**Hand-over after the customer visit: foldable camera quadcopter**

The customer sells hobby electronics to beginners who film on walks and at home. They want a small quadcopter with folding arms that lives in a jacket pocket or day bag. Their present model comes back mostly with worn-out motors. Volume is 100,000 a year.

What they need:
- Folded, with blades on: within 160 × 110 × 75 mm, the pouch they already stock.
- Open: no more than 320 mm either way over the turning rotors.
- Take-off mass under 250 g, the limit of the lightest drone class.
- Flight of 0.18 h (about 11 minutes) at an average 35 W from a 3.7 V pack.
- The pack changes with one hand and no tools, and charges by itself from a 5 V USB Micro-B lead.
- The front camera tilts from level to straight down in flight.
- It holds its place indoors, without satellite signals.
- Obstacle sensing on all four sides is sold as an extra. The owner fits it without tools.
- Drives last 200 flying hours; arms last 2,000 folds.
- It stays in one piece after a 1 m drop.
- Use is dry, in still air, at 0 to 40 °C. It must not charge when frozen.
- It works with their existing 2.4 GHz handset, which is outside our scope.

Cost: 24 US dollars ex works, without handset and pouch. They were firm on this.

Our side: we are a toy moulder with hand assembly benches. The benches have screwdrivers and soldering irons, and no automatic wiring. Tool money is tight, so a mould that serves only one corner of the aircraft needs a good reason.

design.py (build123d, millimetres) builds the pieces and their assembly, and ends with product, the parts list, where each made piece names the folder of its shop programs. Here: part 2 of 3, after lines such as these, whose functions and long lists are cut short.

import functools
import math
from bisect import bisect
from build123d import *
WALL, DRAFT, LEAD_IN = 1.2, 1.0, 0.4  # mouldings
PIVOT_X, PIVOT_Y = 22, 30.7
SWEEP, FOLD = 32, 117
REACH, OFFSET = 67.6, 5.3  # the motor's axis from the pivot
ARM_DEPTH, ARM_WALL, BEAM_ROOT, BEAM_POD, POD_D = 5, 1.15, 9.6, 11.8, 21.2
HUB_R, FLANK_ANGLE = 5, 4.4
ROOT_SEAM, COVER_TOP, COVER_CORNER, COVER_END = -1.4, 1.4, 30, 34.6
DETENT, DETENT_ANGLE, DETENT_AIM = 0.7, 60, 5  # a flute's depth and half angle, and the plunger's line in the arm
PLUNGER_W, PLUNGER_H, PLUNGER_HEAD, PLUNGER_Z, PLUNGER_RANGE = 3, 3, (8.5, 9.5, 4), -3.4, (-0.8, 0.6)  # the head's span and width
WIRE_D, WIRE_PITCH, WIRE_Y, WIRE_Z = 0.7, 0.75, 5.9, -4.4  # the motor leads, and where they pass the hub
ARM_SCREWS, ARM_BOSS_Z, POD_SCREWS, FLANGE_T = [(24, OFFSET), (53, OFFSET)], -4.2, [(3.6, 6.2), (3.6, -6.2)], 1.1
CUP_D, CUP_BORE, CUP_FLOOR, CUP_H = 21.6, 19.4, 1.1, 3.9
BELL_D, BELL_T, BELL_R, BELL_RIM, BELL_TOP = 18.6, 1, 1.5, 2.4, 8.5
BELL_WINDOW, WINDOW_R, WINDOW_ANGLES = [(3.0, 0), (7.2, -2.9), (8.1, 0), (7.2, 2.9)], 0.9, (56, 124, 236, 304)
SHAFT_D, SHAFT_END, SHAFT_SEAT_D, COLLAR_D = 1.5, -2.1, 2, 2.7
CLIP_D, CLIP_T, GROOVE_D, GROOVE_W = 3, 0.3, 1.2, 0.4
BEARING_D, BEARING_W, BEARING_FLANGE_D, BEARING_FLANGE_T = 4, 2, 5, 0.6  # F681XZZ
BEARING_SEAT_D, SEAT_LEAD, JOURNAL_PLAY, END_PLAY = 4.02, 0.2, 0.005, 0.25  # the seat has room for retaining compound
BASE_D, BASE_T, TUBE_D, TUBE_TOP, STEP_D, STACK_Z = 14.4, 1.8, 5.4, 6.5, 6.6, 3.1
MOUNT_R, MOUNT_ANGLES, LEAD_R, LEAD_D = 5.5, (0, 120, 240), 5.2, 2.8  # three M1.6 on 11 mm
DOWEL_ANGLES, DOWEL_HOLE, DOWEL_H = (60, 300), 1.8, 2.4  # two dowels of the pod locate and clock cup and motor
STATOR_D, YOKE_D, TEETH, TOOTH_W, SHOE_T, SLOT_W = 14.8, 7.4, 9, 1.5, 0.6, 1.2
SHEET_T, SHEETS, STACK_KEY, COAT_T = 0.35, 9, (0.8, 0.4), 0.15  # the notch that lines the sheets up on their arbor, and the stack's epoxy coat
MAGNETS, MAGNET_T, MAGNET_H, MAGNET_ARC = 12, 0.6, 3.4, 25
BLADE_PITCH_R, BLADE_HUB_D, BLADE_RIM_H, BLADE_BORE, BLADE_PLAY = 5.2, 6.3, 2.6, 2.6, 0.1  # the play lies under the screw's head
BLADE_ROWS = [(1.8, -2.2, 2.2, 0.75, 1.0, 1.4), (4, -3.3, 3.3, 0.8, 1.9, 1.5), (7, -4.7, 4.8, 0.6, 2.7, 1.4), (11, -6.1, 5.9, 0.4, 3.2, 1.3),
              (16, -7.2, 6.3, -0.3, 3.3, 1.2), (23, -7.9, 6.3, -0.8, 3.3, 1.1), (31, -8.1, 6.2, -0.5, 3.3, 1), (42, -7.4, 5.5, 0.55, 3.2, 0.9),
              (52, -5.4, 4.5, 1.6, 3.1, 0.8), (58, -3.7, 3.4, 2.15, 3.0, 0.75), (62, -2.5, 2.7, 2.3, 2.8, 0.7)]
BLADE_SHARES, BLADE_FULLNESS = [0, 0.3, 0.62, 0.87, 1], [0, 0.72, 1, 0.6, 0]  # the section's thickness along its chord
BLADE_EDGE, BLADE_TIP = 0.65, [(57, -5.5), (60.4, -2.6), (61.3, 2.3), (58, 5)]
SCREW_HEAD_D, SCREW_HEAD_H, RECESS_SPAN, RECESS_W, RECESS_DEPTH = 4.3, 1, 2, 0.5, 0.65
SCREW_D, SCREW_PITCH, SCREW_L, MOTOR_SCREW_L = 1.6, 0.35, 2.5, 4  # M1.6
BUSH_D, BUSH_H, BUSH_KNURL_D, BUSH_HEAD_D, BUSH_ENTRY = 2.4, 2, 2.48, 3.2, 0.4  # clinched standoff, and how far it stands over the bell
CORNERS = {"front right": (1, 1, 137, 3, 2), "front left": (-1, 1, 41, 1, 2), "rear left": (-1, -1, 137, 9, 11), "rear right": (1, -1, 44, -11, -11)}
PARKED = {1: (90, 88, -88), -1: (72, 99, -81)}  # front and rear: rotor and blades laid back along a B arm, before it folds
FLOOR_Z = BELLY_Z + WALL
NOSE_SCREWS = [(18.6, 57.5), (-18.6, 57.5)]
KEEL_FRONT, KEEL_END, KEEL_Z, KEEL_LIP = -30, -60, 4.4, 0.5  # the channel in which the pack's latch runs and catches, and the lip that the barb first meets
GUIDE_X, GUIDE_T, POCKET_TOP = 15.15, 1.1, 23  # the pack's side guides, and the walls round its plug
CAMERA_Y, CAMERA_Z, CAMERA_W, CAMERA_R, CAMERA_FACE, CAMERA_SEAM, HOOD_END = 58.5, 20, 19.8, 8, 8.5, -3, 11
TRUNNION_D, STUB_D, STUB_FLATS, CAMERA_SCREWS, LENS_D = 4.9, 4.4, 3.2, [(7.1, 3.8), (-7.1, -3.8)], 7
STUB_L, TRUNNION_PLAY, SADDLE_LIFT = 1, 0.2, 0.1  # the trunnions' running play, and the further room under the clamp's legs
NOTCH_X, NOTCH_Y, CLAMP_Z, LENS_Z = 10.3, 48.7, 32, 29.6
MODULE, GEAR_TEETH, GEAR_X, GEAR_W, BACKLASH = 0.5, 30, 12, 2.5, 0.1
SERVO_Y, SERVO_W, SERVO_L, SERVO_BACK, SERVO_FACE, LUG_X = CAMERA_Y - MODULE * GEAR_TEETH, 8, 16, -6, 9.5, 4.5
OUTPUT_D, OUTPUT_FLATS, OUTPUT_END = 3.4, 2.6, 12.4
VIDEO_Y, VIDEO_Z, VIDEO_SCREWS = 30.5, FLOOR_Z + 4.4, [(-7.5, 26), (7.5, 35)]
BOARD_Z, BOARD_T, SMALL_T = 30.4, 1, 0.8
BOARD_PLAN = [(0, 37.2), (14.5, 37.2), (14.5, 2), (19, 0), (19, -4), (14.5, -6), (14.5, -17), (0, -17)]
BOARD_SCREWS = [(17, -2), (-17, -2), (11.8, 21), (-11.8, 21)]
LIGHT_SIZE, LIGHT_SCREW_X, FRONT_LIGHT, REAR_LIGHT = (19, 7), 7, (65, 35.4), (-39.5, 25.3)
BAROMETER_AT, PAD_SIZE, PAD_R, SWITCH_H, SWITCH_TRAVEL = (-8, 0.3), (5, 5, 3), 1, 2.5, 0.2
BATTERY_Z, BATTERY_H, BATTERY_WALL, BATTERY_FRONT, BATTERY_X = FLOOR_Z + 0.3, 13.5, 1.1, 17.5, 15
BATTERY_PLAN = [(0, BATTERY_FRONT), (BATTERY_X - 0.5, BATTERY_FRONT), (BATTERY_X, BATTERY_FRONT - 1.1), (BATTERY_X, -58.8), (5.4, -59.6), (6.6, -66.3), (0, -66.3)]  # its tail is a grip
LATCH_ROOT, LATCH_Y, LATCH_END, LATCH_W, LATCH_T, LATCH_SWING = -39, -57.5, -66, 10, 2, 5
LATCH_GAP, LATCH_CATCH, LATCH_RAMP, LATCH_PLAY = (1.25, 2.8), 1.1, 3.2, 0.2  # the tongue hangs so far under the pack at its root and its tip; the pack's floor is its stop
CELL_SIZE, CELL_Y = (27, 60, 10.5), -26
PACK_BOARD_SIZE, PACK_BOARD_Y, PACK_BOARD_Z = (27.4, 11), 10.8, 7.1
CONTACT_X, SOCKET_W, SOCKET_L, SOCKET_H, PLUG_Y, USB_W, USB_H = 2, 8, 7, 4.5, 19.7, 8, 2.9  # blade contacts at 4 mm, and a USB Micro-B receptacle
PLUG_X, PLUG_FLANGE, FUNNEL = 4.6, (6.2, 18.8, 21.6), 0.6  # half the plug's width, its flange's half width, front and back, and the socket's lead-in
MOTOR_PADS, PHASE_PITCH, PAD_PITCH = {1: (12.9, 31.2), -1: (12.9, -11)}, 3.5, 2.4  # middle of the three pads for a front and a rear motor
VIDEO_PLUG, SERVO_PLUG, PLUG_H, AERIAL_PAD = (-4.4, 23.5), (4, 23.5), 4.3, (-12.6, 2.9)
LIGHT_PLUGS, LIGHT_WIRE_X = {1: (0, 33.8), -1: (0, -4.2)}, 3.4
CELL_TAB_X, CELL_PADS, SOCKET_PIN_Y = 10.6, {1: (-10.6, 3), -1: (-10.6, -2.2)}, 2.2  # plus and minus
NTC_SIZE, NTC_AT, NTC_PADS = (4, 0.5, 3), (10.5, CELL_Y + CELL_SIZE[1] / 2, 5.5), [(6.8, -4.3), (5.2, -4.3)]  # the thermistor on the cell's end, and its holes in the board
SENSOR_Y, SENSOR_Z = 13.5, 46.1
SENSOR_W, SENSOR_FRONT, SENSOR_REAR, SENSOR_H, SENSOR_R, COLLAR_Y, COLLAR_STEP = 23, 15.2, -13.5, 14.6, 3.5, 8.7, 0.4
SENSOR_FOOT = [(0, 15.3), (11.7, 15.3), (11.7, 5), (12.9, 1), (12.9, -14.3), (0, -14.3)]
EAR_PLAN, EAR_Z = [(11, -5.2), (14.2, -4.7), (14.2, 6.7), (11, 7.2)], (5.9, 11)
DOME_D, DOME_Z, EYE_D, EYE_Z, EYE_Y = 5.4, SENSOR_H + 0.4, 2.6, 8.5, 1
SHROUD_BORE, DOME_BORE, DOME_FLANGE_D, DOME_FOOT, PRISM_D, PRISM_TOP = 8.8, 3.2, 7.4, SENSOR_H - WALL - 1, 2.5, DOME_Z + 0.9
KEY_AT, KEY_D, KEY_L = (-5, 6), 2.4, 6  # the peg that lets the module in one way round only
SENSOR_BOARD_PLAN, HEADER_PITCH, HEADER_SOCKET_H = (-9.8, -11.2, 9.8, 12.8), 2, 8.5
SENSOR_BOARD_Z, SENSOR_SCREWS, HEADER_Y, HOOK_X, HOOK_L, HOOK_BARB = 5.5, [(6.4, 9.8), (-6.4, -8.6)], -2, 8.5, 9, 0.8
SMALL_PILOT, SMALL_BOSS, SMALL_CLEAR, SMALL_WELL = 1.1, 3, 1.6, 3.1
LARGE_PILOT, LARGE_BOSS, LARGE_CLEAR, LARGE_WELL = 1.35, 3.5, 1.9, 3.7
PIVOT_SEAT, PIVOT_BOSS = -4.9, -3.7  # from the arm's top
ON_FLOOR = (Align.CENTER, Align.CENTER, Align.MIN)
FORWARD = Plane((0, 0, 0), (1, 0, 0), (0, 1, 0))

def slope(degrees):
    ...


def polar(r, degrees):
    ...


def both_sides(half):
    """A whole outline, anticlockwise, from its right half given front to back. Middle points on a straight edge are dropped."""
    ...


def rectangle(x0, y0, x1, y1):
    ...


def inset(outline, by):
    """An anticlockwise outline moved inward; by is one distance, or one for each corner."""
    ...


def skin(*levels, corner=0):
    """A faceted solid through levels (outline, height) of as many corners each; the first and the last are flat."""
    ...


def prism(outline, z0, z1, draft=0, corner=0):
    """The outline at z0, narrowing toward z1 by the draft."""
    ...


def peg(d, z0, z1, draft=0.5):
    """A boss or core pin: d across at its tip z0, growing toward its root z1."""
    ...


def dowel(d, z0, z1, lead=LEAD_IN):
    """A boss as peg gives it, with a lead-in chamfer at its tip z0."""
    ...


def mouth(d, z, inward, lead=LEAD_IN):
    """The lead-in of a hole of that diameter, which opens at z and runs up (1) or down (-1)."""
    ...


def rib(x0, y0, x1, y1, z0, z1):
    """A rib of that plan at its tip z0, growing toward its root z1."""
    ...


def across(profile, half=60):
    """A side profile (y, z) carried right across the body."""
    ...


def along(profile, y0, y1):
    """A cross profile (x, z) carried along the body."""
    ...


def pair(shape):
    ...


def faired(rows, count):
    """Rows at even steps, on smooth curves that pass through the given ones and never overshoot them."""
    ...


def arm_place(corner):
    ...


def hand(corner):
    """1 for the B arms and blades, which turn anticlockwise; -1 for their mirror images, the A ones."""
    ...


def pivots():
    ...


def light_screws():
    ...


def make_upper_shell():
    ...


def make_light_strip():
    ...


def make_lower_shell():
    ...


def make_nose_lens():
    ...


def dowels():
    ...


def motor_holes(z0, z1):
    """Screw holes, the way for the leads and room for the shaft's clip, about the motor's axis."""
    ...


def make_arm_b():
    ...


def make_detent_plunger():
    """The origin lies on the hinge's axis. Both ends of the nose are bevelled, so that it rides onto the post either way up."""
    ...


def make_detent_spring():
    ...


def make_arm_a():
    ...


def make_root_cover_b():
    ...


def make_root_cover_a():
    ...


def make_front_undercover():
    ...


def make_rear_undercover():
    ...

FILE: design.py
# ---------------------------------------------------------------- motors and blades

def make_motor_cup():
    outer, inner = CUP_D / 2, CUP_BORE / 2
    with BuildPart() as cup:
        with BuildSketch(Plane.XZ):
            Polygon((0, 0), (outer, 0), (outer - 0.04, CUP_H - 0.3), (outer - 0.2, CUP_H), (inner, CUP_H), (inner - 0.05, CUP_FLOOR), (0, CUP_FLOOR), align=None)
        revolve(axis=Axis.Z)
        add(motor_holes(-1, 2), mode=Mode.SUBTRACT)
        with Locations(*dowels()):
            Hole(DOWEL_HOLE / 2)
    return cup.part


def make_motor_base():
    with BuildPart() as base:
        with BuildSketch(Plane.XZ):
            Polygon((BEARING_SEAT_D / 2, 0), (BASE_D / 2, 0), (BASE_D / 2, BASE_T), (STEP_D / 2, BASE_T), (STEP_D / 2, STACK_Z), (TUBE_D / 2 - 0.02, STACK_Z),
                    (TUBE_D / 2 - 0.02, TUBE_TOP - 0.2), (TUBE_D / 2 - 0.2, TUBE_TOP), (BEARING_SEAT_D / 2, TUBE_TOP), align=None)
        revolve(axis=Axis.Z)
        with Locations(*(polar(MOUNT_R, a) for a in MOUNT_ANGLES)):
            Hole(SCREW_D / 2)
        with Locations((-LEAD_R, 0)):
            Hole(LEAD_D / 2)
        with Locations(*dowels()):
            Hole(DOWEL_HOLE / 2)
        add([mouth(BEARING_SEAT_D, 0, 1, SEAT_LEAD), mouth(BEARING_SEAT_D, TUBE_TOP, -1, SEAT_LEAD)], mode=Mode.SUBTRACT)
    return base.part


def make_lead_sleeve():
    with BuildPart() as sleeve:
        Cylinder(LEAD_D / 2, BASE_T + 0.3, align=ON_FLOOR)
        Hole(LEAD_D / 2 - 0.25)
    return sleeve.part


def stator_section(coat):
    """Yoke, teeth and shoes, grown into the slots by coat."""
    with BuildSketch() as section:
        Circle(STATOR_D / 2)
        Circle(STATOR_D / 2 - SHOE_T - coat, mode=Mode.SUBTRACT)
        with PolarLocations(STATOR_D / 2, TEETH, 180 / TEETH):
            Rectangle(3, SLOT_W - 2 * coat, mode=Mode.SUBTRACT)
        Circle(YOKE_D / 2 + coat)
        with PolarLocations(0, TEETH):
            Rectangle(STATOR_D / 2 - SHOE_T / 2, TOOTH_W + 2 * coat, align=(Align.MIN, Align.CENTER))
    return section.sketch


def make_lamination():
    with BuildPart() as sheet:
        extrude(stator_section(0), amount=SHEET_T)
        Hole(TUBE_D / 2)
        Box(TUBE_D / 2 + STACK_KEY[1], STACK_KEY[0], SHEET_T, align=(Align.MIN, Align.CENTER, Align.MIN), mode=Mode.SUBTRACT)
    return sheet.part


def make_stator_coat():
    """Epoxy over the slots and both ends of the stack, about its middle. It bonds the sheets and keeps the wire off their edges; bore, seat and air gap stay bare."""
    half = SHEETS * SHEET_T / 2
    with BuildPart() as coat:
        extrude(stator_section(COAT_T), amount=half + COAT_T, both=True)
        extrude(stator_section(0), amount=half, both=True, mode=Mode.SUBTRACT)
        Cylinder(STATOR_D / 2 - 0.1, 4 * half, mode=Mode.INTERSECT)
        Hole(STEP_D / 2 + 0.05)
    return coat.part


def make_winding():
    """Nine coils and their crossovers, about the middle of the stack."""
    stack, turns, wire = SHEETS * SHEET_T + 2 * COAT_T, 5, 0.5
    with BuildPart() as coil:
        for k in range(turns):
            r = YOKE_D / 2 + COAT_T + 0.02 + k * wire
            side, end = min(r * slope(180 / TEETH) - 0.1, 1.85 + 0.08 * (k % 2)), (0.55, 0.75, 0.65, 0.8, 0.6)[k]
            with BuildSketch(Plane.YZ.offset(r)):
                RectangleRounded(2 * side, stack + 2 * end, 0.95)
                Rectangle(TOOTH_W + 2 * COAT_T + 0.02, stack + 0.02, mode=Mode.SUBTRACT)
            extrude(amount=wire)
    with BuildPart() as winding:
        with PolarLocations(0, TEETH):
            add(coil.part)
        with BuildSketch(Plane.XY.offset(-stack / 2 - 0.5)):
            Circle(YOKE_D / 2 + 0.4)
            Circle(STEP_D / 2 + 0.1, mode=Mode.SUBTRACT)
        extrude(amount=0.4)
    return winding.part


def make_magnet():
    """A comb jig spaces the twelve and sets their depth while their glue cures; the rotor is then balanced with putty."""
    inner = BELL_D / 2 - BELL_T - MAGNET_T
    with BuildPart() as magnet:
        with BuildSketch(Plane.XZ):
            with Locations((inner, 0)):
                Rectangle(MAGNET_T - 0.02, MAGNET_H, align=(Align.MIN, Align.CENTER))
        revolve(axis=Axis.Z, revolution_arc=MAGNET_ARC)
    return magnet.part


def bell_window(angle):
    return [tuple(Vector(*p).rotate(Axis.Z, angle))[:2] for p in BELL_WINDOW]


def bell_form(wall, rim):
    """The bell's outside, or with wall its inside, down to rim."""
    with BuildPart() as form:
        add(peg(BELL_D - 2 * wall, rim, BELL_TOP - wall, 0))
        fillet(form.edges().sort_by(Axis.Z)[-1], BELL_R - wall)
    return form.part


def make_bell():
    with BuildPart() as bell:
        add(bell_form(0, BELL_RIM))
        add(bell_form(BELL_T, 0), mode=Mode.SUBTRACT)
        with BuildSketch(Plane.XY.offset(BELL_TOP)) as windows:
            for angle in WINDOW_ANGLES:
                Polygon(*bell_window(angle), align=None)
            fillet(windows.vertices(), WINDOW_R)
        extrude(amount=-BELL_T - 0.2, mode=Mode.SUBTRACT)
        with Locations((0, 0, BELL_TOP)):
            Hole(SHAFT_SEAT_D / 2)
            with PolarLocations(BLADE_PITCH_R, 2):
                Hole(BUSH_D / 2)
    return bell.part


def shaft_profile():
    r, seat, under, groove = (SHAFT_D - JOURNAL_PLAY) / 2, SHAFT_SEAT_D / 2 + 0.02, BELL_TOP - BELL_T, GROOVE_W - CLIP_T - END_PLAY - BEARING_FLANGE_T
    collar, top = TUBE_TOP + BEARING_FLANGE_T, BELL_TOP + 0.15
    return [(0, SHAFT_END), (r - 0.15, SHAFT_END), (r, SHAFT_END + 0.15), (r, groove - GROOVE_W), (GROOVE_D / 2, groove - GROOVE_W), (GROOVE_D / 2, groove), (r, groove),
            (r, collar), (COLLAR_D / 2, collar), (COLLAR_D / 2, under), (seat, under), (seat, top - 0.15), (seat - 0.15, top), (0, top)]


def make_shaft():
    with BuildPart() as shaft:
        with BuildSketch(Plane.XZ):
            Polygon(*shaft_profile(), align=None)
        revolve(axis=Axis.Z)
    return shaft.part


def ball_row(play):
    middle = BEARING_FLANGE_T - BEARING_W / 2
    return peg(3.3 + 2 * play, middle - 0.3 - play, middle + 0.3 + play, 0)


def make_bearing_outer():
    """Flanged bearing F681XZZ: z = 0 under the flange, the body toward -z."""
    with BuildPart() as outer:
        add(peg(BEARING_D, BEARING_FLANGE_T - BEARING_W, 0, 0))
        add(peg(BEARING_FLANGE_D, 0, BEARING_FLANGE_T, 0))
        Hole(1.25)
        add([peg(3.3, BEARING_FLANGE_T - 0.1, 1, 0), ball_row(0.03)], mode=Mode.SUBTRACT)
    return outer.part


def make_bearing_inner():
    with BuildPart() as inner:
        add([peg(2.4, BEARING_FLANGE_T - BEARING_W, BEARING_FLANGE_T, 0), ball_row(0)])
        Hole(SHAFT_D / 2)
    return inner.part


def make_shaft_clip():
    with BuildPart() as clip:
        with BuildSketch():
            Circle(CLIP_D / 2)
            Circle(GROOVE_D / 2, mode=Mode.SUBTRACT)
            Polygon((0, -0.5), (0.5, -0.5), (2, -1.1), (2, 1.1), (0.5, 0.5), (0, 0.5), align=None, mode=Mode.SUBTRACT)
        extrude(amount=CLIP_T)
    return clip.part


def blade_sections():
    """For each station: points along the camber line, from the trailing to the leading edge, with the thickness at each."""
    for x, trail, lead, low, high, thick in faired(BLADE_ROWS, 22):
        camber = 0.04 * (lead - trail) * min(1, x / 15)
        yield [(Vector(x, trail + (lead - trail) * s, low + (high - low) * s + camber * 4 * s * (1 - s)), BLADE_EDGE + (thick - BLADE_EDGE) * full) for s, full in zip(BLADE_SHARES, BLADE_FULLNESS)]


@functools.cache
def make_blade_b():
    sections = []
    for row in blade_sections():
        upper, lower = ([p + Vector(0, 0, way * t / 2) for p, t in row] for way in (1, -1))
        sections.append(Wire([*(Edge.make_spline(side, parameters=BLADE_SHARES) for side in (upper, lower)), *(Edge.make_line(upper[k], lower[k]) for k in (0, -1))]))
    with BuildPart() as blade:
        add(Solid.make_loft(sections))
        add(prism([(-5, -12), (52, -12), *BLADE_TIP, (50, 12), (-5, 12)], -3, 6, corner=1.3), mode=Mode.INTERSECT)
        add(peg(BLADE_HUB_D, 0, BLADE_RIM_H, 0))
        add(peg(SCREW_HEAD_D + 0.25, BUSH_H - BLADE_PLAY, BUSH_H + 2, 2), mode=Mode.SUBTRACT)
        Hole(BLADE_BORE / 2)
    return blade.part


def make_blade_a():
    with BuildPart() as blade:
        add(mirror(make_blade_b(), Plane.XZ, mode=Mode.PRIVATE))
    return blade.part


def cross(span, width):
    s, w = span / 2, width / 2
    return [tuple(Vector(x, y).rotate(Axis.Z, a))[:2] for a in (0, 90, 180, 270) for x, y in ((s, -w), (s, w), (w, w))]


def make_blade_bush():
    """z = 0 on the bell's top."""
    with BuildPart() as bush:
        add([peg(BUSH_D, -BELL_T, BUSH_H, 0), peg(BUSH_KNURL_D, -BELL_T, -0.2, 0), peg(BUSH_HEAD_D, -BELL_T - 0.1, -BELL_T, 0)])
        Hole(SCREW_D / 2)
        add(peg(SCREW_D, BUSH_H - BUSH_ENTRY, BUSH_H, 15), mode=Mode.SUBTRACT)
    return bush.part


def make_blade_screw():
    """z = 0 under the head, which seats on the bush."""
    with BuildPart() as screw:
        add(peg(SCREW_HEAD_D, 0, SCREW_HEAD_H, 0))
        chamfer(screw.edges().sort_by(Axis.Z)[-1], 0.2)
        add([peg(SCREW_D, -SCREW_L, -SCREW_PITCH, 0), peg(SCREW_D - 0.65 * SCREW_PITCH, -SCREW_PITCH, 0, 0)])
        add(prism(cross(RECESS_SPAN, RECESS_W), SCREW_HEAD_H - RECESS_DEPTH, SCREW_HEAD_H), mode=Mode.SUBTRACT)
    return screw.part


# ---------------------------------------------------------------- obstacle module

def sensor_case(wall):
    """The module's rounded box, or with wall the room in it."""
    top, bottom = SENSOR_H - wall, WALL - (wall > 0)
    with BuildPart() as case:
        for step, y0 in ((0, SENSOR_REAR - 1), (COLLAR_STEP, COLLAR_Y))[:1 if wall else 2]:
            half = SENSOR_W / 2 + step - wall
            with BuildSketch(Plane.XZ.offset(-y0)) as section:
                Polygon((-half, bottom), (half, bottom), (half - 0.2, top + step), (0.2 - half, top + step), align=None)
                fillet(section.vertices().group_by(Axis.Y)[-1], SENSOR_R + step - wall)
            extrude(amount=y0 - SENSOR_FRONT - 1)
        rear, front = SENSOR_REAR + 1.5 * wall, SENSOR_FRONT - 1.5 * wall
        add(across([(rear, 0), (front, 0), (front - 0.2, top - 0.2), (front - 1.2, top + 0.8), (rear + 1.8, top + 0.8), (rear + 0.2, top - 0.8)]), mode=Mode.INTERSECT)
    return case.part


@functools.cache
def make_module_cover():
    with BuildPart() as cover:
        add(sensor_case(0))
        add(pair(prism(EAR_PLAN, *EAR_Z, corner=[0, 2.4, 2.4, 0])))
        for way in (1, -1):  # a recess in each ear, round its window
            with BuildSketch(Plane((way * (EAR_PLAN[1][0] - 1.8), EYE_Y, EYE_Z), (0, 1, 0), (way, 0, 0))):
                SlotOverall(7, EYE_D + 0.1)
            extrude(amount=2, taper=-3, mode=Mode.SUBTRACT)
        add(sensor_case(WALL), mode=Mode.SUBTRACT)
        for y, way in ((SENSOR_REAR + 0.8, -1), (SENSOR_FRONT - 0.8, 1)):  # recessed end panels
            with BuildSketch(Plane((0, y, EYE_Z - 0.7), (1, 0, 0), (0, way, 0))):
                RectangleRounded(18, 9.5, 2.8)
            extrude(amount=1.5, taper=-15, mode=Mode.SUBTRACT)
        with Locations((0, EYE_Y, EYE_Z)):
            Cylinder(EYE_D / 2, 40, rotation=(0, 90, 0), mode=Mode.SUBTRACT)
        with Locations((0, 0, EYE_Z)):
            Cylinder(EYE_D / 2, 40, rotation=(90, 0, 0), mode=Mode.SUBTRACT)
        floor = SENSOR_BOARD_Z + SMALL_T  # a tube stands on the board round the receiver, and shuts the emitters' light out
        add(peg(SHROUD_BORE + 2.1, floor, SENSOR_H - 0.6))
        add([peg(SHROUD_BORE, SENSOR_H - WALL, floor - 1), peg(DOME_D + 0.1, 10, 20, 0)], mode=Mode.SUBTRACT)
        with Locations(*SENSOR_SCREWS):
            add(peg(SMALL_BOSS, SENSOR_BOARD_Z + SMALL_T, SENSOR_H - 0.6))
            add(peg(SMALL_PILOT, SENSOR_H - 2.5, SENSOR_BOARD_Z + SMALL_T), mode=Mode.SUBTRACT)
    return cover.part


def make_module_dome():
    with BuildPart() as dome:
        add(peg(DOME_FLANGE_D, DOME_FOOT, SENSOR_H - WALL, 0))
        add(peg(DOME_D, SENSOR_H - WALL, DOME_Z, 0))
        with Locations((0, 0, DOME_Z)):
            Sphere(DOME_D / 2, arc_size1=0, align=ON_FLOOR)
            Sphere(DOME_BORE / 2, arc_size1=0, align=ON_FLOOR, mode=Mode.SUBTRACT)
        add(peg(DOME_BORE, DOME_FOOT - 1, DOME_Z, 0), mode=Mode.SUBTRACT)
    return dome.part


def make_module_prism():
    """A clear rod in the dome. The 90 degree cone in its top turns an echo from any side down onto the receiver, by total reflection."""
    r, flange, spigot = PRISM_D / 2, DOME_D / 2, DOME_BORE / 2 - 0.05
    with BuildPart() as rod:
        with BuildSketch(Plane.XZ):
            Polygon((0, DOME_FOOT - 0.9), (flange, DOME_FOOT - 0.9), (flange, DOME_FOOT), (spigot, DOME_FOOT), (spigot, DOME_FOOT + 0.6), (r + 0.04, DOME_FOOT + 1), (r, PRISM_TOP),
                    (r - 0.2, PRISM_TOP), (0, PRISM_TOP - r + 0.2), align=None)
        revolve(axis=Axis.Z)
    return rod.part


def make_module_base():
    with BuildPart() as base:
        add(prism(both_sides(SENSOR_FOOT), 0, WALL, 8, [5, 1, 1, 0.6, 0.6, 1, 1, 5]))
        with Locations(*SENSOR_SCREWS):
            add(peg(SMALL_WELL + 2, SENSOR_BOARD_Z, 0.5))
            add(peg(SMALL_WELL, SENSOR_BOARD_Z - WALL, -1), mode=Mode.SUBTRACT)
            add(peg(SMALL_CLEAR, 0, 10, 0), mode=Mode.SUBTRACT)
        with Locations(KEY_AT):
            add(dowel(KEY_D, -KEY_L, 0.5, 0.6))
        # Two hooks snap under the collar of the shell's socket, and their ramps let go at a hand's pull; each has a window over its barb
        barb, tip = HOOK_X + HOOK_BARB, -HOOK_L - 2.2
        hook = [(HOOK_X - 1.2, 0.5), (HOOK_X - 1, tip), (HOOK_X - 0.1, tip), (barb, -HOOK_L - 0.7), (barb, -HOOK_L - 0.45), (HOOK_X, -HOOK_L + 0.15), (HOOK_X - 0.1, 0.5)]
        add(pair(along(hook, HEADER_Y - 4, HEADER_Y + 4) & prism(rectangle(0, HEADER_Y - 3.15, 12, HEADER_Y + 3.15), 0.5, tip - 1, 0.6)))
        add(pair(prism(rectangle(HOOK_X - 0.1, HEADER_Y - 3.45, HOOK_X + 1.2, HEADER_Y + 3.45), 0, 2)), mode=Mode.SUBTRACT)
        add(prism(rectangle(-4.3, HEADER_Y - 1.3, 4.3, HEADER_Y + 1.3), -1, 2), mode=Mode.SUBTRACT)
    return base.part


def make_module_board():
    return board(rectangle(*SENSOR_BOARD_PLAN), SMALL_T, SENSOR_SCREWS)


def emitters():
    """Where the four emitters stand on the module's board, and the way each looks."""
    x0, y0, x1, y1 = SENSOR_BOARD_PLAN
    return [(x1 - 1.7, EYE_Y, 0), (0, y1 - 1.7, 90), (x0 + 1.7, EYE_Y, 180), (0, y0 + 1.7, 270)]


def make_emitter():
    eye = EYE_Z - SENSOR_BOARD_Z - SMALL_T
    with BuildPart() as emitter:
        Box(2, 3.2, 2 * eye, align=ON_FLOOR)
        with Locations((1, 0, eye)):
            Sphere(1)
    return emitter.part


def header_pins():
    return GridLocations(HEADER_PITCH, 0, 4, 1)


def make_module_header():
    """A stacking header; z = 0 on the underside of the module's board."""
    body = SENSOR_Z + SENSOR_BOARD_Z - BOARD_Z - BOARD_T - HEADER_SOCKET_H - 0.2
    with BuildPart() as header:
        add(prism(rectangle(-2 * HEADER_PITCH, -1, 2 * HEADER_PITCH, 1), -body, 0))
        with BuildSketch(Plane.XY.offset(-body)):
            with header_pins():
                Rectangle(0.5, 0.5)
        extrude(amount=-4)
    return header.part


def make_module_socket():
    with BuildPart() as socket:
        Box(4 * HEADER_PITCH + 0.4, 2.4, HEADER_SOCKET_H, align=ON_FLOOR)
        with BuildSketch(Plane.XY.offset(HEADER_SOCKET_H)):
            with header_pins():
                Rectangle(0.5, 0.5)
        extrude(amount=-5, mode=Mode.SUBTRACT)
    return socket.part


# ---------------------------------------------------------------- camera and its drive

def camera_case(wall):
    """The camera's head about its tilt axis, or with wall the room in it."""
    r, face, half, widest = CAMERA_R - wall, CAMERA_FACE - wall, CAMERA_W / 2 - wall, CAMERA_SEAM if wall else 0
    with BuildPart() as case:
        with BuildSketch(Plane.YZ) as side:
            Polygon((-r, -r), (widest, -r), (face, 0.15 - r), (face, r - 0.15), (widest, r), (-r, r), align=None)
            fillet(side.vertices().group_by(Axis.X)[0], 4.8 - wall)
            fillet(side.vertices().group_by(Axis.X)[-1], 3 - wall)
        extrude(amount=half, both=True)
        add(prism(both_sides([(0, face + 1), (half - 0.15, face + 1), (half, widest), (half, CAMERA_SEAM - 0.1), (half - 0.1, -r - 1), (0, -r - 1)]), -r - 1, r + 1), mode=Mode.INTERSECT)
    return case.part


def camera_half(keep):
    with BuildPart() as half:
        add(camera_case(0))
        add(camera_case(WALL), mode=Mode.SUBTRACT)
        split(bisect_by=FORWARD.offset(CAMERA_SEAM), keep=keep)
    return half.part

def camera_screws():
    return [FORWARD.location * Pos(x, -z) for x, z in CAMERA_SCREWS]


def flatted(d, flats, z0, z1):
    with BuildPart() as shaft:
        with BuildSketch(Plane.XY.offset(z0)):
            Circle(d / 2)
            Rectangle(flats, d, mode=Mode.INTERSECT)
        extrude(amount=z1 - z0)
    return shaft.part


def stub_pilot():
    return peg(SMALL_PILOT, GEAR_X + STUB_L - 3.5, GEAR_X + 30, 0)


def make_camera_front():
    inside = CAMERA_W / 2 - WALL
    with BuildPart() as front:
        add(camera_half(Keep.TOP))
        with Locations(FORWARD):
            add(peg(LENS_D + 3.4, HOOD_END, CAMERA_FACE - 0.1, 8))
            add([peg(LENS_D + 0.1, 0, HOOD_END, 0), peg(LENS_D + 0.1, HOOD_END - 1, HOOD_END + 0.1, 30)], mode=Mode.SUBTRACT)
        with Locations(Plane.YZ):
            add([peg(TRUNNION_D, way * (inside + 0.2), way * GEAR_X, 0) for way in (1, -1)])
            add(flatted(STUB_D - 0.1, STUB_FLATS - 0.1, GEAR_X, GEAR_X + STUB_L))
            add(stub_pilot(), mode=Mode.SUBTRACT)
        add(prism(rectangle(-GEAR_X - 1, CAMERA_SEAM - 1, 0.5 - inside, 0.9), -0.9, 0.9), mode=Mode.SUBTRACT)  # the lead lies in the left trunnion
        for place, (x, _) in zip(camera_screws(), CAMERA_SCREWS):
            with Locations(place):
                add([peg(SMALL_BOSS, CAMERA_SEAM, CAMERA_FACE - 0.7), rib(min(0, 0.3 * x), -1.1, max(0, 0.3 * x), 1.1, CAMERA_SEAM, CAMERA_FACE - 0.7)])
                add(peg(SMALL_PILOT, CAMERA_SEAM + 5, CAMERA_SEAM), mode=Mode.SUBTRACT)
    return front.part


def make_camera_back():
    with BuildPart() as back:
        with Locations(*camera_screws()):
            add(peg(SMALL_WELL + 2, CAMERA_SEAM, -CAMERA_R))
        add(camera_case(0), mode=Mode.INTERSECT)
        add(camera_half(Keep.BOTTOM))
        inside = CAMERA_R - WALL - 0.08  # two ribs run on past the seam, and pilot the front
        for turn in (0, 180):
            add(Rot(0, turn, 0) * across([(0.6 - CAMERA_R, inside - 3.4), (-5.5, inside - 0.6), (CAMERA_SEAM, inside + 0.4), (CAMERA_SEAM, inside), (CAMERA_SEAM + 0.9, inside - 0.02),
                                          (CAMERA_SEAM + 1.3, inside - 0.4), (CAMERA_SEAM + 1.3, inside - 1.3), (-5.5, inside - 3.4)], 0.5))
        with Locations(*camera_screws()):
            add([peg(SMALL_WELL, CAMERA_SEAM - WALL, -CAMERA_R - 1), peg(SMALL_CLEAR, -CAMERA_R, 0, 0)], mode=Mode.SUBTRACT)
    return back.part


def make_camera_module():
    """It looks along z, from the tilt axis."""
    seat = CAMERA_FACE - WALL
    with BuildPart() as module:
        add([prism(centred(8.5, 8.5), seat - 6.3, seat - 5.5), prism(centred(8.2, 8.2), seat - 5.5, seat, corner=1)])
        add(peg(LENS_D, seat, HOOD_END - 0.8, 0))
        add(peg(2.4, HOOD_END - 1.6, HOOD_END - 0.7, 58), mode=Mode.SUBTRACT)
    return module.part


def gear_teeth(phase):
    """An involute wheel, 20 degrees, from z = 0 to its width."""
    pitch = MODULE * GEAR_TEETH / 2
    base, root, tip = pitch * math.cos(math.radians(20)), pitch - 1.25 * MODULE, pitch + MODULE

    def half_angle(r):
        roll = math.acos(min(1, base / r))
        return math.degrees((math.pi * MODULE - BACKLASH) / 4 / pitch + slope(20) - math.radians(20) - math.tan(roll) + roll)

    with BuildPart() as wheel:
        with BuildSketch():
            with BuildLine():
                for k in range(GEAR_TEETH):
                    middle, step = phase + 360 * k / GEAR_TEETH, 360 / GEAR_TEETH
                    for way in (-1, 1):
                        ThreePointArc(*(polar(r, middle + way * half_angle(r)) for r in (root, pitch, tip)))
                    Line(polar(tip, middle - half_angle(tip)), polar(tip, middle + half_angle(tip)))
                    Line(polar(root, middle + half_angle(root)), polar(root, middle + step - half_angle(root)))
            make_face()
        extrude(amount=GEAR_W)
        with Locations((0, 0, GEAR_W)):  # the web is cored out between hub and rim
            add(peg(2 * root - 2.6, -1, 0.1, 5) - peg(6.6, 0.2, -1.1, 5), mode=Mode.SUBTRACT)
    return wheel.part


def make_camera_gear():
    with BuildPart() as gear:
        add(gear_teeth(0))
        add([flatted(STUB_D, STUB_FLATS, 0, STUB_L), peg(SMALL_WELL, STUB_L + 1, GEAR_W + 0.1), peg(SMALL_CLEAR, 0, GEAR_W, 0)], mode=Mode.SUBTRACT)
    return gear.part


def make_servo_pinion():
    floor = OUTPUT_END - GEAR_X
    with BuildPart() as pinion:
        add(gear_teeth(180 / GEAR_TEETH))
        add(peg(OUTPUT_D + 2.4, SERVO_FACE + 0.6 - GEAR_X, 0))
        add([flatted(OUTPUT_D + 0.1, OUTPUT_FLATS + 0.1, -3, floor), peg(SMALL_WELL, floor + 1, GEAR_W + 0.1), peg(SMALL_CLEAR, 0, GEAR_W, 0)], mode=Mode.SUBTRACT)
    return pinion.part


def make_servo_case():
    """The origin lies on the output's axis, in the middle plane of the body."""
    half = SERVO_W / 2
    with BuildPart() as case:
        add(prism(rectangle(SERVO_BACK, -half, SERVO_FACE - 2.5, half), -half, SERVO_L - half))
        add(prism(rectangle(LUG_X - 0.5, -half, LUG_X + 0.5, half), -half - 2.8, SERVO_L - half + 2.8))
        with Locations(Plane.YZ):
            add([peg(SERVO_W - 0.4, SERVO_FACE - 2.5, SERVO_FACE, 0), Pos(0, 4) * peg(4.4, SERVO_FACE - 2.5, SERVO_FACE, 0)])
            add(peg(OUTPUT_D + 0.1, SERVO_FACE - 2, SERVO_FACE, 0), mode=Mode.SUBTRACT)
    return case.part


def make_servo_output():
    with BuildPart() as output:
        with Locations(Plane.YZ):
            add([peg(OUTPUT_D, SERVO_FACE - 1.95, SERVO_FACE + 0.4, 0), flatted(OUTPUT_D, OUTPUT_FLATS, SERVO_FACE, OUTPUT_END)])
            add(peg(SMALL_PILOT, OUTPUT_END - 3.5, OUTPUT_END, 0), mode=Mode.SUBTRACT)
    return output.part


def make_camera_clamp():
    """Holds the servo in its cradle, and closes the trunnions' slots with two legs; z = 0 on its underside."""
    (x, y), drop, r = NOSE_SCREWS[0], CAMERA_Z - CLAMP_Z, TRUNNION_D / 2
    plan = [(0, y + 4.5), (12, y + 4.5), (x + 2.6, y + 2.4), (x + 2.6, y - 2.4), (12, y - 6), (9, SERVO_Y - 6), (0, SERVO_Y - 6)]
    with BuildPart() as clamp:
        add(prism(both_sides(plan), 0, WALL, corner=1.5))
        add(pair(rib(NOTCH_X + 0.05, CAMERA_Y - r, NOTCH_X + 1.05, CAMERA_Y + r, drop + 1.7, 0)))
        with Locations(Plane((0, CAMERA_Y, drop + SADDLE_LIFT), z_dir=(1, 0, 0))):
            Cylinder(r + TRUNNION_PLAY / 2, 30, mode=Mode.SUBTRACT)
        add(prism(rectangle(LUG_X - 0.6, SERVO_Y - SERVO_W / 2 - 0.1, LUG_X + 0.6, SERVO_Y + SERVO_W / 2 + 0.1), 0, WALL), mode=Mode.SUBTRACT)
        with Locations(*NOSE_SCREWS):
            Hole(LARGE_CLEAR / 2)
    return clamp.part


def make_video_board():
    """The WiFi video board, with its shield on top and the downward camera under it."""
    with BuildPart() as unit:
        add(board(centred(22, 14), SMALL_T, [(x, y - VIDEO_Y) for x, y in VIDEO_SCREWS]))
        add([prism(rectangle(-5.5, -6, 5.5, 2.4), SMALL_T, SMALL_T + 1.6), prism(rectangle(-9.3, 3, -1.3, 6.8), SMALL_T, SMALL_T + 2.2)])
        add([prism(rectangle(-3, -3, 3, 3), -2.6, 0, corner=0.6), peg(4.8, FLOOR_Z - 0.2 - VIDEO_Z, -2.6, 0)])
        add(peg(1.6, FLOOR_Z + 0.3 - VIDEO_Z, FLOOR_Z - 0.3 - VIDEO_Z, 55), mode=Mode.SUBTRACT)
    return unit.part


# ---------------------------------------------------------------- boards and battery

def board(outline, thickness, holes=()):
    with BuildPart() as bare:
        add(prism(outline, 0, thickness))
        if holes:
            with Locations(*holes):
                Hole(SMALL_CLEAR / 2)
    return bare.part


def centred(length, width):
    return rectangle(-length / 2, -width / 2, length / 2, width / 2)


def make_main_board():
    return board(both_sides(BOARD_PLAN), BOARD_T, BOARD_SCREWS)


def make_light_board():
    return board(centred(*LIGHT_SIZE), SMALL_T, [(LIGHT_SCREW_X, 0), (-LIGHT_SCREW_X, 0)])


def make_pack_board():
    return board(centred(*PACK_BOARD_SIZE), SMALL_T)


def make_barometer_pad():
    with BuildPart() as pad:
        with BuildSketch():
            RectangleRounded(*PAD_SIZE[:2], PAD_R)
        extrude(amount=PAD_SIZE[2])
    return pad.part


def make_switch_case():
    with BuildPart() as case:
        Box(4.2, 3.2, SWITCH_H - 0.7, align=ON_FLOOR)
        add(peg(2.3, 0.6, SWITCH_H, 0), mode=Mode.SUBTRACT)
    return case.part


def make_switch_button():
    with BuildPart() as button:
        add(peg(2.2, 0.6 + SWITCH_TRAVEL, SWITCH_H, 0))
    return button.part


def battery_form(wall):
    """The tray's outside, or with wall the room in it; z = 0 under its floor."""
    plan, top = inset(both_sides(BATTERY_PLAN), wall), BATTERY_H - BATTERY_WALL + wall
    half = BATTERY_X - wall
    with BuildPart() as form:
        add(prism(plan, top, wall, 0.6))
        add(along([(half, top), (-half, top), (-half, 2.5 + 0.3 * wall), (1.7 - half - 0.5 * wall, wall), (half - 1.7 + 0.5 * wall, wall), (half, 2.5 + 0.3 * wall)], -70, 20), mode=Mode.INTERSECT)
    return form.part


def battery_notches():
    """For the USB receptacle in the right wall, and for the socket in the front wall."""
    sill = PACK_BOARD_Z + SMALL_T - 0.4
    return [prism(rectangle(13, PACK_BOARD_Y - USB_W / 2 - 0.2, 16, PACK_BOARD_Y + USB_W / 2 + 0.2), sill, BATTERY_H, -1),
            prism(rectangle(-SOCKET_W / 2 - 0.2, 15, SOCKET_W / 2 + 0.2, 19), sill, BATTERY_H, -1)]


def latch_top(y):
    """The height of the latch's upper face, under the tray's floor."""
    return -LATCH_GAP[0] + (LATCH_GAP[0] - LATCH_GAP[1]) * (y - LATCH_ROOT) / (LATCH_END - LATCH_ROOT)


def latch_gap(end):
    """The wedge of air between tongue and tray; it widens toward the tail on both sides."""
    rise = 0.25 * (end - LATCH_ROOT) / (LATCH_END - LATCH_ROOT)
    return across([(LATCH_ROOT, -0.25), (end, rise - 0.25), (end, latch_top(end)), (LATCH_ROOT, latch_top(LATCH_ROOT))], LATCH_W / 2)


def latch():
    """A tongue under the tray, with a barb and a ridge for the thumb."""
    barb, riser = KEEL_Z - LATCH_CATCH - BATTERY_Z, LATCH_ROOT + LATCH_T

    def under(y):
        return y, latch_top(y) - LATCH_T

    with BuildPart() as tongue:
        add(across([(riser + 0.2, 0.5), (LATCH_END + 0.5, 0.5), (LATCH_END + 0.5, -1), (LATCH_END, -1), (LATCH_END, barb), (LATCH_END + 1.1, barb), under(LATCH_END + 1.5), under(LATCH_Y),
                    (LATCH_Y + 0.02, barb), (LATCH_Y + 0.7, barb), under(LATCH_Y + LATCH_RAMP), under(riser - 0.8), (riser, -2.2)], LATCH_W / 2))
        add(latch_gap(LATCH_END - 0.1), mode=Mode.SUBTRACT)
        for x in (-3.5, 0, 3.5):  # gussets spread its moment over the floor
            add(Pos(x, 0) * across([(riser - 0.5, 0.5), (riser + 6, 0.5), (riser + 6, 0), (riser - 0.5, -2.4)], 0.5))
    return tongue.part


def make_battery_tray():
    edge, shelf = PACK_BOARD_Y - PACK_BOARD_SIZE[1] / 2, PACK_BOARD_Z + SMALL_T
    with BuildPart() as fittings:
        add(rib(-8, edge - 1.2, 8, edge - 0.05, shelf - 0.1, 0))  # between cell and board
        add([half for y in (edge + 0.1, edge + PACK_BOARD_SIZE[1] - 4) for half in pair(rib(12.8, y, 15, y + 1.15, PACK_BOARD_Z, 0))])
    with BuildPart() as tray:
        add(battery_form(0))
        add(battery_form(BATTERY_WALL) - fittings.part, mode=Mode.SUBTRACT)
        add(battery_notches(), mode=Mode.SUBTRACT)
        add(latch())
    return tray.part


def make_battery_lid():
    """z = 0 on the tray's rim."""
    edge, shelf = PACK_BOARD_Y - PACK_BOARD_SIZE[1] / 2, PACK_BOARD_Z + SMALL_T + BATTERY_WALL - BATTERY_H
    half = BATTERY_X - BATTERY_WALL - 0.08
    with BuildPart() as lid:
        add(prism(both_sides(BATTERY_PLAN), 0, BATTERY_WALL, 4))
        add(across([(BATTERY_FRONT + 0.1, 0.4), (BATTERY_FRONT + 0.1, 2), (BATTERY_FRONT - 2.7, 2)]), mode=Mode.SUBTRACT)  # the nose's lead-in
        add(pair(prism(rectangle(half - 1, -56, half, edge - 2), -0.8, 0)))  # locating lips
        add(rib(-12.5, edge - 0.05, 12.5, edge + 0.95, shelf, 0))  # holds the board down
        add(prism(rectangle(half - 0.3, PACK_BOARD_Y - USB_W / 2 - 0.15, half + BATTERY_WALL, PACK_BOARD_Y + USB_W / 2 + 0.15), shelf + USB_H + 0.2, 0))
    return lid.part


def make_cell():
    width, length, height = CELL_SIZE
    with BuildPart() as cell:
        with BuildSketch(Plane.XZ):
            RectangleRounded(width, height, 2, align=(Align.CENTER, Align.MIN))
        extrude(amount=length / 2, both=True)
    return cell.part


def make_thermistor():
    with BuildPart() as film:
        Box(*NTC_SIZE, align=(Align.CENTER, Align.MIN, Align.CENTER))
    return film.part


def contact_outline(grow):
    """Across the right blade, in the battery socket's coordinates."""
    return rectangle(CONTACT_X - 0.3 - grow, -3.6 - grow, CONTACT_X + 0.3 + grow, -0.9 + grow)


def contact_blades(*levels):
    """Both blades, or their slots, through levels (y, grown by)."""
    return pair(FORWARD.location * skin(*((contact_outline(grow), y) for y, grow in levels)))


def make_battery_socket():
    """The origin lies under its mouth."""
    with BuildPart() as socket:
        add(prism(rectangle(-SOCKET_W / 2, -SOCKET_L, SOCKET_W / 2, 0), 0, SOCKET_H))
        add(contact_blades((-4.9, 0.1), (-0.9, 0.1), (0, 0.1 + FUNNEL)), mode=Mode.SUBTRACT)
    return socket.part


def make_battery_plug():
    """Hangs under the main board; it shares the socket's origin."""
    top = BOARD_Z - BATTERY_Z - PACK_BOARD_Z - SMALL_T
    with BuildPart() as plug:
        x, front, back = PLUG_FLANGE
        flange = rectangle(-x, front - BATTERY_FRONT, x, back - BATTERY_FRONT)
        add(prism(rectangle(-PLUG_X, 0.3, PLUG_X, back - BATTERY_FRONT - 0.4), 0, top, corner=0.5))
        add(skin((inset(flange, 0.6), -0.6), (flange, 0.4), (flange, POCKET_TOP - BATTERY_Z - PACK_BOARD_Z)))
        add(contact_blades((-4.8, -0.2), (-4, 0), (0.5, 0)))
    return plug.part


# ---------------------------------------------------------------- screws

def pan_screw(d, length, head_d, head_h, point):
    with BuildPart() as screw:
        with BuildSketch(Plane.XZ):
            Polygon((0, -length), (max(0.15, d / 2 - point), -length), (d / 2, point - length), (d / 2, 0), (head_d / 2, 0), (head_d / 2, 0.55 * head_h),
                    (0.35 * head_d, head_h), (0, head_h), align=None)
        revolve(axis=Axis.Z)
        add(prism(cross(0.55 * head_d, 0.4), 0.35 * head_h, head_h), mode=Mode.SUBTRACT)
    return screw.part


def make_short_screw():
    return pan_screw(1.4, 4, 2.7, 1.16, 1.12)


def make_long_screw():
    return pan_screw(1.4, 5, 2.7, 1.16, 1.12)


def make_shell_screw():
    return pan_screw(1.7, 6, 3.2, 1.41, 1.36)


def make_motor_screw():
    """A wide, low head: tightened to 0.05 N m, it bears on the pod with 14 MPa."""
    return pan_screw(SCREW_D, MOTOR_SCREW_L, 4.2, 1.1, 0.2)


# ---------------------------------------------------------------- places

UP, DOWN, AHEAD, ASTERN, RIGHT = [0, 0, 1], [0, 0, -1], [0, 1, 0], [0, -1, 0], [1, 0, 0]
FLIP = Rot(0, 180, 0)
CAMERA, SERVO = Pos(0, CAMERA_Y, CAMERA_Z), Pos(0, SERVO_Y, CAMERA_Z)
SENSOR, BATTERY = Pos(0, SENSOR_Y, SENSOR_Z), Pos(0, 0, BATTERY_Z)
SOCKET = Pos(0, BATTERY_FRONT, BATTERY_Z + PACK_BOARD_Z + SMALL_T)
BOARD_TOP, STACK_MIDDLE = BOARD_Z + BOARD_T, STACK_Z + SHEETS * SHEET_T / 2


def beam_place(corner):
    return arm_place(corner) * Pos(0, hand(corner) * OFFSET)


def motor_place(corner):
    return beam_place(corner) * Pos(REACH, 0, CUP_FLOOR)


def rotor_place(corner):
    return Location(motor_place(corner).position, (0, 0, CORNERS[corner][2]))


def blade_place(corner, k):
    return rotor_place(corner) * Rot(0, 0, 180 * k) * Pos(BLADE_PITCH_R, 0, BELL_TOP) * Rot(0, 0, CORNERS[corner][3 + k])


def plunger_place(corner):
    return arm_place(corner) * Pos(0, 0, PLUNGER_Z) * Rot(0, 0, hand(corner) * DETENT_AIM)


def spring_place(corner):
    return plunger_place(corner) * Plane.YZ.offset(PLUNGER_HEAD[1]).location


def at(place):
    return [round(v, 3) for v in place.position]


def copies(name, first, count=1):
    return [f"{name}-{first + k}" for k in range(count)]


def corner_copies(corner):
    """The copies at one corner, by piece."""
    i, letter = list(CORNERS).index(corner), "B" if hand(corner) > 0 else "A"
    counts = {"Motor cup": 1, "Motor base": 1, "Lead sleeve": 1, "Lamination": SHEETS, "Stator coat": 1, "Winding": 1, "Bearing outer ring": 2, "Bearing inner ring": 2, "Magnet": MAGNETS,
              "Bell": 1, "Shaft": 1, "Shaft clip": 1, "Motor screw": 3, "Short screw": 4, "Blade bush": 2, "Blade screw": 2,
              "Detent plunger": 1, "Detent spring": 1}
    return {**{name: copies(name, i * n + 1, n) for name, n in counts.items()},
            "Arm": copies(f"Arm {letter}", i // 2 + 1), "Root cover": copies(f"Root cover {letter}", i // 2 + 1),
            "Undercover": copies(("Front", "Rear")[i // 2] + " undercover", i % 2 + 1), "Blade": copies(f"Blade {letter}", i // 2 * 2 + 1, 2)}


def parked(corner):
    """Joint values that lay a rotor's blades back along their arm."""
    _, end, rotor, *blades = CORNERS[corner]
    across_arm, *swings = (hand(corner) * angle for angle in PARKED[end])
    half_turns, turn = divmod(end * (SWEEP if CORNERS[corner][0] > 0 else 180 - SWEEP) + across_arm - rotor + 90, 180)
    return {f"{corner} rotor": turn - 90, **{f"{corner} blade {k + 1}": swings[(k + int(half_turns)) % 2] - blades[k] for k in (0, 1)}}


def folding(end, folded):
    """Joint values for the front or the rear pair: blades parked, and the arms folded or still open."""
    return {name: value for corner in CORNERS if CORNERS[corner][1] == end for name, value in {**parked(corner), **({f"{corner} fold": FOLD} if folded else {})}.items()}


def lead(d, colour, *way):
    """A wire through (body, point, direction)."""
    return {"d": d, "finish": f"{colour} plastic", "through": [[body, [round(v, 2) for v in point], [round(v, 3) for v in Vector(*direction).normalized()]] for body, point, direction in way]}


def motor_leads(corner):
    """They pass close round the hub. The 12 mm that folding draws out lie as an S in the flat room of the arm's root; in the body they are fixed, and soldered from above."""
    (side, end), z, h = CORNERS[corner][:2], arm_place(corner).position.Z, hand(corner)
    plan = [(REACH - 9.5, 6.7, -3.1, 155), (ARM_SCREWS[1][0], 8.2, -3.1, 180), (COVER_END + 2, 5.6, -3.1, 190), (29.5, 3.4, -3.6, 220), (24, -0.4, -4.2, 180), (19.6, 4.5, -4.2, 95),
            (18.8, 9.5, -4.2, 100), (14.6, 12.9, -4.2, 180), (10.6, 9, -4.2, 265), (6.4, 5.2, -4.2, 185), (2.7, 5.3, WIRE_Z, 160)]  # x, y, z and heading in the arm
    for k, colour in zip((-1, 0, 1), ("red", "black", "white")):
        apart, (x_pad, y_pad) = WIRE_PITCH * k, (MOTOR_PADS[end][0], MOTOR_PADS[end][1] + end * k * PHASE_PITCH)
        in_arm = [((REACH - LEAD_R, OFFSET + apart, height), DOWN) for height in (CUP_FLOOR + STACK_Z - 0.7, -0.2)]
        in_arm += [(Vector(x, y, height) + Vector(*polar(apart, heading - 90)), (*polar(1, heading), 0)) for x, y, height, heading in plan]
        way = [(f"{corner} arm", (arm_place(corner) * Pos(x, h * y, dz)).position, Vector(u, h * v, w).rotate(Axis.Z, arm_place(corner).orientation.Z)) for (x, y, dz), (u, v, w) in in_arm]
        y, groove = end * (PIVOT_Y + WIRE_Y + apart), PIVOT_X - HUB_R - 0.35
        if end > 0:
            in_body = [((16.4, y, z + WIRE_Z), (-1, 0, 0)), ((12.5, y, z - 2.6), (-1, 0, 0.8)), ((8.6, (y + y_pad) / 2, z + apart), (0, -1, 0.1)), ((10.9, y_pad, z - 1.6), (1, 0, -0.4))]
        else:
            in_body = [((groove + 2.1, y, z + WIRE_Z), (-1, 0, 0)), ((groove, y, z + WIRE_Z + 2.1), UP), ((groove, y, z + 1.7), UP), ((17.2, -32.5, 22.6 + apart), (0.1, 1, 0.3)),
                       ((17.3, -22, 24.2 + apart), (0, 1, 0.1)), ((16.9 - apart, y_pad - 2.2, 30.4), (-0.1, 0.5, 1)), ((14.9, y_pad - 0.3, 33.9), (-1, 0.3, 0))]
        way += [("frame", (side * x, y, height), (side * u, v, w)) for (x, y, height), (u, v, w) in [*in_body, ((x_pad, y_pad, BOARD_TOP), DOWN)]]
        yield lead(WIRE_D, colour, *way)


def body_leads():
    for k, colour in ((-1, "red"), (1, "black")):  # each light's lead is long enough to plug in with the upper shell 40 mm up, or laid aside
        x, apart, s, plugged = LIGHT_WIRE_X, k * PAD_PITCH / 2, 0.35 * k, BOARD_TOP + PLUG_H
        yield lead(0.6, colour, ("frame", (-x, FRONT_LIGHT[0] + apart, FRONT_LIGHT[1]), UP), ("frame", (-x + s, 60, 37.6), (0, -1, -0.2)), ("frame", (4, 55, 36.5 + s), RIGHT),
                   ("frame", (10, 51, 36.5 + s), ASTERN), ("frame", (4, 47.5, 36.5 + s), (-1, 0, 0)), ("frame", (-4, 47.5, 36.5 + s), (-1, 0, 0)), ("frame", (-8, 44.5, 36.5 + s), ASTERN),
                   ("frame", (-3.5, 41.5, 37 + s), (1, -0.2, 0.2)), ("frame", (-k / 2, 36.5, 38.8), ASTERN), ("frame", (-k / 2, LIGHT_PLUGS[1][1], plugged), DOWN))
        yield lead(0.6, colour, ("frame", (x, REAR_LIGHT[0] + apart, REAR_LIGHT[1]), UP), ("frame", (4.5 - s, -34, 27.6), (0, 1, 0.2)), ("frame", (5 - s, -18, 33.6), (0, 1, 0.4)),
                   ("frame", (7.5 - s, -3, 37), AHEAD), ("frame", (4, 3.5 - s, 38.5), (-1, 0, 0)), ("frame", (-k / 2, -1, 38.8), ASTERN), ("frame", (-k / 2, LIGHT_PLUGS[-1][1], plugged), DOWN))
    under = BATTERY_Z + PACK_BOARD_Z  # the cell's and the thermistor's leads are soldered through the board before the three go into the tray
    for pole, colour in ((1, "red"), (-1, "black")):
        x, y = CELL_PADS[pole]
        crossing = [("battery", (CELL_TAB_X - 3.8, PACK_BOARD_Y - 1, BATTERY_Z + 2), (-1, 0.2, 0))] * (pole > 0)
        yield lead(1.8, colour, ("battery", (pole * CELL_TAB_X, CELL_Y + CELL_SIZE[1] / 2, BATTERY_Z + 2.8), AHEAD), *crossing, ("battery", (x, PACK_BOARD_Y + y, under), UP))
    for k, (x, y) in zip((1, -1), NTC_PADS):
        yield lead(0.4, "black", ("battery", (NTC_AT[0] + k, NTC_AT[1] + NTC_SIZE[1], BATTERY_Z + NTC_AT[2]), AHEAD), ("battery", (8.3, 6.6 - 0.25 * k, under - 2.3 + 0.25 * k), (-1, 0, 0)),
                   ("battery", (x, PACK_BOARD_Y + y, under), UP))
    yield lead(1.2, "grey", ("camera", (-4, CAMERA_Y + 1.4, CAMERA_Z), (-1, -0.3, 0)), ("camera", (-10, CAMERA_Y, CAMERA_Z), (-1, 0, 0)), ("frame", (-14.3, 52, CAMERA_Z), ASTERN),
               ("frame", (-10, 42.5, 17.5), (0.7, -1, -0.2)), ("frame", (-8, VIDEO_Y + 6.8, VIDEO_Z + 1.9), ASTERN))
    for k, colour in ((-1, "brown"), (0, "red"), (1, "orange")):
        y = SERVO_Y + 0.55 * k
        yield lead(0.5, colour, ("frame", (SERVO_BACK, y, 28), (-1, 0, 0)), ("frame", (-12.6, y, 33), UP), ("frame", (-4, y - 2.5, 40), (1, -0.3, 0.1)),
                   ("frame", (SERVO_PLUG[0] + k, SERVO_PLUG[1], BOARD_TOP + PLUG_H), DOWN))
    yield lead(1.2, "white", ("frame", (-8, VIDEO_Y, VIDEO_Z + SMALL_T), UP), ("frame", (-11, 36, 24), (-0.3, 1, 0.6)), ("frame", (-11.8, 39.6, 33), UP),
               ("frame", (-8.6, 36.8, 39.8), (1, -0.9, 0)), ("frame", (*VIDEO_PLUG, BOARD_TOP + PLUG_H), DOWN))
    yield lead(0.6, "black", ("frame", (*AERIAL_PAD, BOARD_TOP), UP), ("frame", (-10, -2, 36), (0.3, -1, 0)), ("frame", (-8, -24, 32.6), (0, -1, -0.25)))  # aerial, a quarter wave
    yield lead(0.6, "grey", ("frame", (8.5, VIDEO_Y, VIDEO_Z + SMALL_T), UP), ("frame", (12, 26, 21), (0.4, 0, 1)), ("frame", (13.5, 31, 28.6), AHEAD), ("frame", (13.5, 44, 30), AHEAD))


if __name__ == "__main__":
    arms_b, arms_a = [c for c in CORNERS if hand(c) > 0], [c for c in CORNERS if hand(c) < 0]
    fronts, rears = list(CORNERS)[:2], list(CORNERS)[2:]
    motors, rotors = [motor_place(c) for c in CORNERS], [rotor_place(c) for c in CORNERS]
    bearings = [m * seat for m in motors for seat in (Pos(0, 0, TUBE_TOP), FLIP)]
    undercover_seats = [*(Pos(x, 0, ARM_BOSS_Z - FLANGE_T) for x, _ in ARM_SCREWS), *(Pos(REACH + x, y, -ARM_DEPTH - FLANGE_T) for x, y in POD_SCREWS)]
    short_screws = [*(beam_place(c) * seat * FLIP for c in CORNERS for seat in undercover_seats), *(Pos(x, y, z - SMALL_T) * FLIP for x, y, z in light_screws()),
                    *(Pos(x, y, VIDEO_Z + SMALL_T) for x, y in VIDEO_SCREWS), SERVO * Plane.YZ.offset(OUTPUT_END + 1).location, CAMERA * Plane.YZ.offset(GEAR_X + STUB_L + 1).location]
    long_screws = [*(Pos(x, y, BOARD_TOP) for x, y in BOARD_SCREWS), *(CAMERA * place * Pos(0, 0, CAMERA_SEAM - WALL) * FLIP for place in camera_screws()),
                   *(SENSOR * Pos(x, y, SENSOR_BOARD_Z - WALL) * FLIP for x, y in SENSOR_SCREWS)]
    shell_screws = [*(Pos(x, y, z + PIVOT_SEAT) * FLIP for x, y, z in pivots()), *(Pos(x, y, CLAMP_Z - WALL) * FLIP for x, y in NOSE_SCREWS)]
    front_undercover, rear_undercover, blade_b, blade_a = make_front_undercover(), make_rear_undercover(), make_blade_b(), make_blade_a()
    arm_b, arm_a, root_cover_b, root_cover_a = make_arm_b(), make_arm_a(), make_root_cover_b(), make_root_cover_a()
    cup, base, lamination, winding, magnet, bell = make_motor_cup(), make_motor_base(), make_lamination(), make_winding(), make_magnet(), make_bell()
    shaft, clip, outer_ring, inner_ring, blade_screw = make_shaft(), make_shaft_clip(), make_bearing_outer(), make_bearing_inner(), make_blade_screw()
    short_screw, long_screw, shell_screw, motor_screw = make_short_screw(), make_long_screw(), make_shell_screw(), make_motor_screw()
    light_board, emitter, stator_coat, sleeve = make_light_board(), make_emitter(), make_stator_coat(), make_lead_sleeve()
    plunger, detent_spring, blade_bush = make_detent_plunger(), make_detent_spring(), make_blade_bush()

    assembly = Compound(children=[
        Location() * make_lower_shell(),  # Lower shell-1
        Location() * make_upper_shell(),  # Upper shell-1
        Location() * make_light_strip(),  # Light strip-1
        Location() * make_nose_lens(),  # Nose lens-1
        *[arm_place(c) * arm_b for c in arms_b],  # Arm B
        *[arm_place(c) * arm_a for c in arms_a],  # Arm A
        *[arm_place(c) * root_cover_b for c in arms_b],  # Root cover B
        *[arm_place(c) * root_cover_a for c in arms_a],  # Root cover A
        *[beam_place(c) * front_undercover for c in fronts],  # Front undercover
        *[beam_place(c) * rear_undercover for c in rears],  # Rear undercover
        *[plunger_place(c) * plunger for c in CORNERS],  # Detent plunger
        *[spring_place(c) * detent_spring for c in CORNERS],  # Detent spring
        *[m * Pos(0, 0, -CUP_FLOOR) * cup for m in motors],  # Motor cup
        *[m * base for m in motors],  # Motor base
        *[m * Pos(-LEAD_R, 0) * sleeve for m in motors],  # Lead sleeve
        *[m * Pos(0, 0, STACK_Z + k * SHEET_T) * lamination for m in motors for k in range(SHEETS)],  # Lamination
        *[m * Pos(0, 0, STACK_MIDDLE) * stator_coat for m in motors],  # Stator coat
        *[m * Pos(0, 0, STACK_MIDDLE) * winding for m in motors],  # Winding
        *[b * outer_ring for b in bearings],  # Bearing outer ring
        *[b * inner_ring for b in bearings],  # Bearing inner ring
        *[r * bell for r in rotors],  # Bell
        *[r * Rot(0, 0, 360 * k / MAGNETS) * Pos(0, 0, STACK_MIDDLE) * magnet for r in rotors for k in range(MAGNETS)],  # Magnet
        *[r * shaft for r in rotors],  # Shaft
        *[r * Pos(0, 0, -BEARING_FLANGE_T - END_PLAY - CLIP_T) * clip for r in rotors],  # Shaft clip
        *[m * Pos(*polar(MOUNT_R, a), -CUP_FLOOR - ARM_WALL) * FLIP * motor_screw for m in motors for a in MOUNT_ANGLES],  # Motor screw
        *[blade_place(c, k) * blade_b for c in arms_b for k in (0, 1)],  # Blade B
        *[blade_place(c, k) * blade_a for c in arms_a for k in (0, 1)],  # Blade A
        *[blade_place(c, k) * blade_bush for c in CORNERS for k in (0, 1)],  # Blade bush
        *[blade_place(c, k) * Pos(0, 0, BUSH_H) * blade_screw for c in CORNERS for k in (0, 1)],  # Blade screw
        CAMERA * make_camera_front(),  # Camera front-1
        CAMERA * make_camera_back(),  # Camera back-1
        CAMERA * FORWARD.location * make_camera_module(),  # Camera module-1
        CAMERA * Plane.YZ.offset(GEAR_X).location * make_camera_gear(),  # Camera gear-1
        SERVO * Plane.YZ.offset(GEAR_X).location * make_servo_pinion(),  # Servo pinion-1
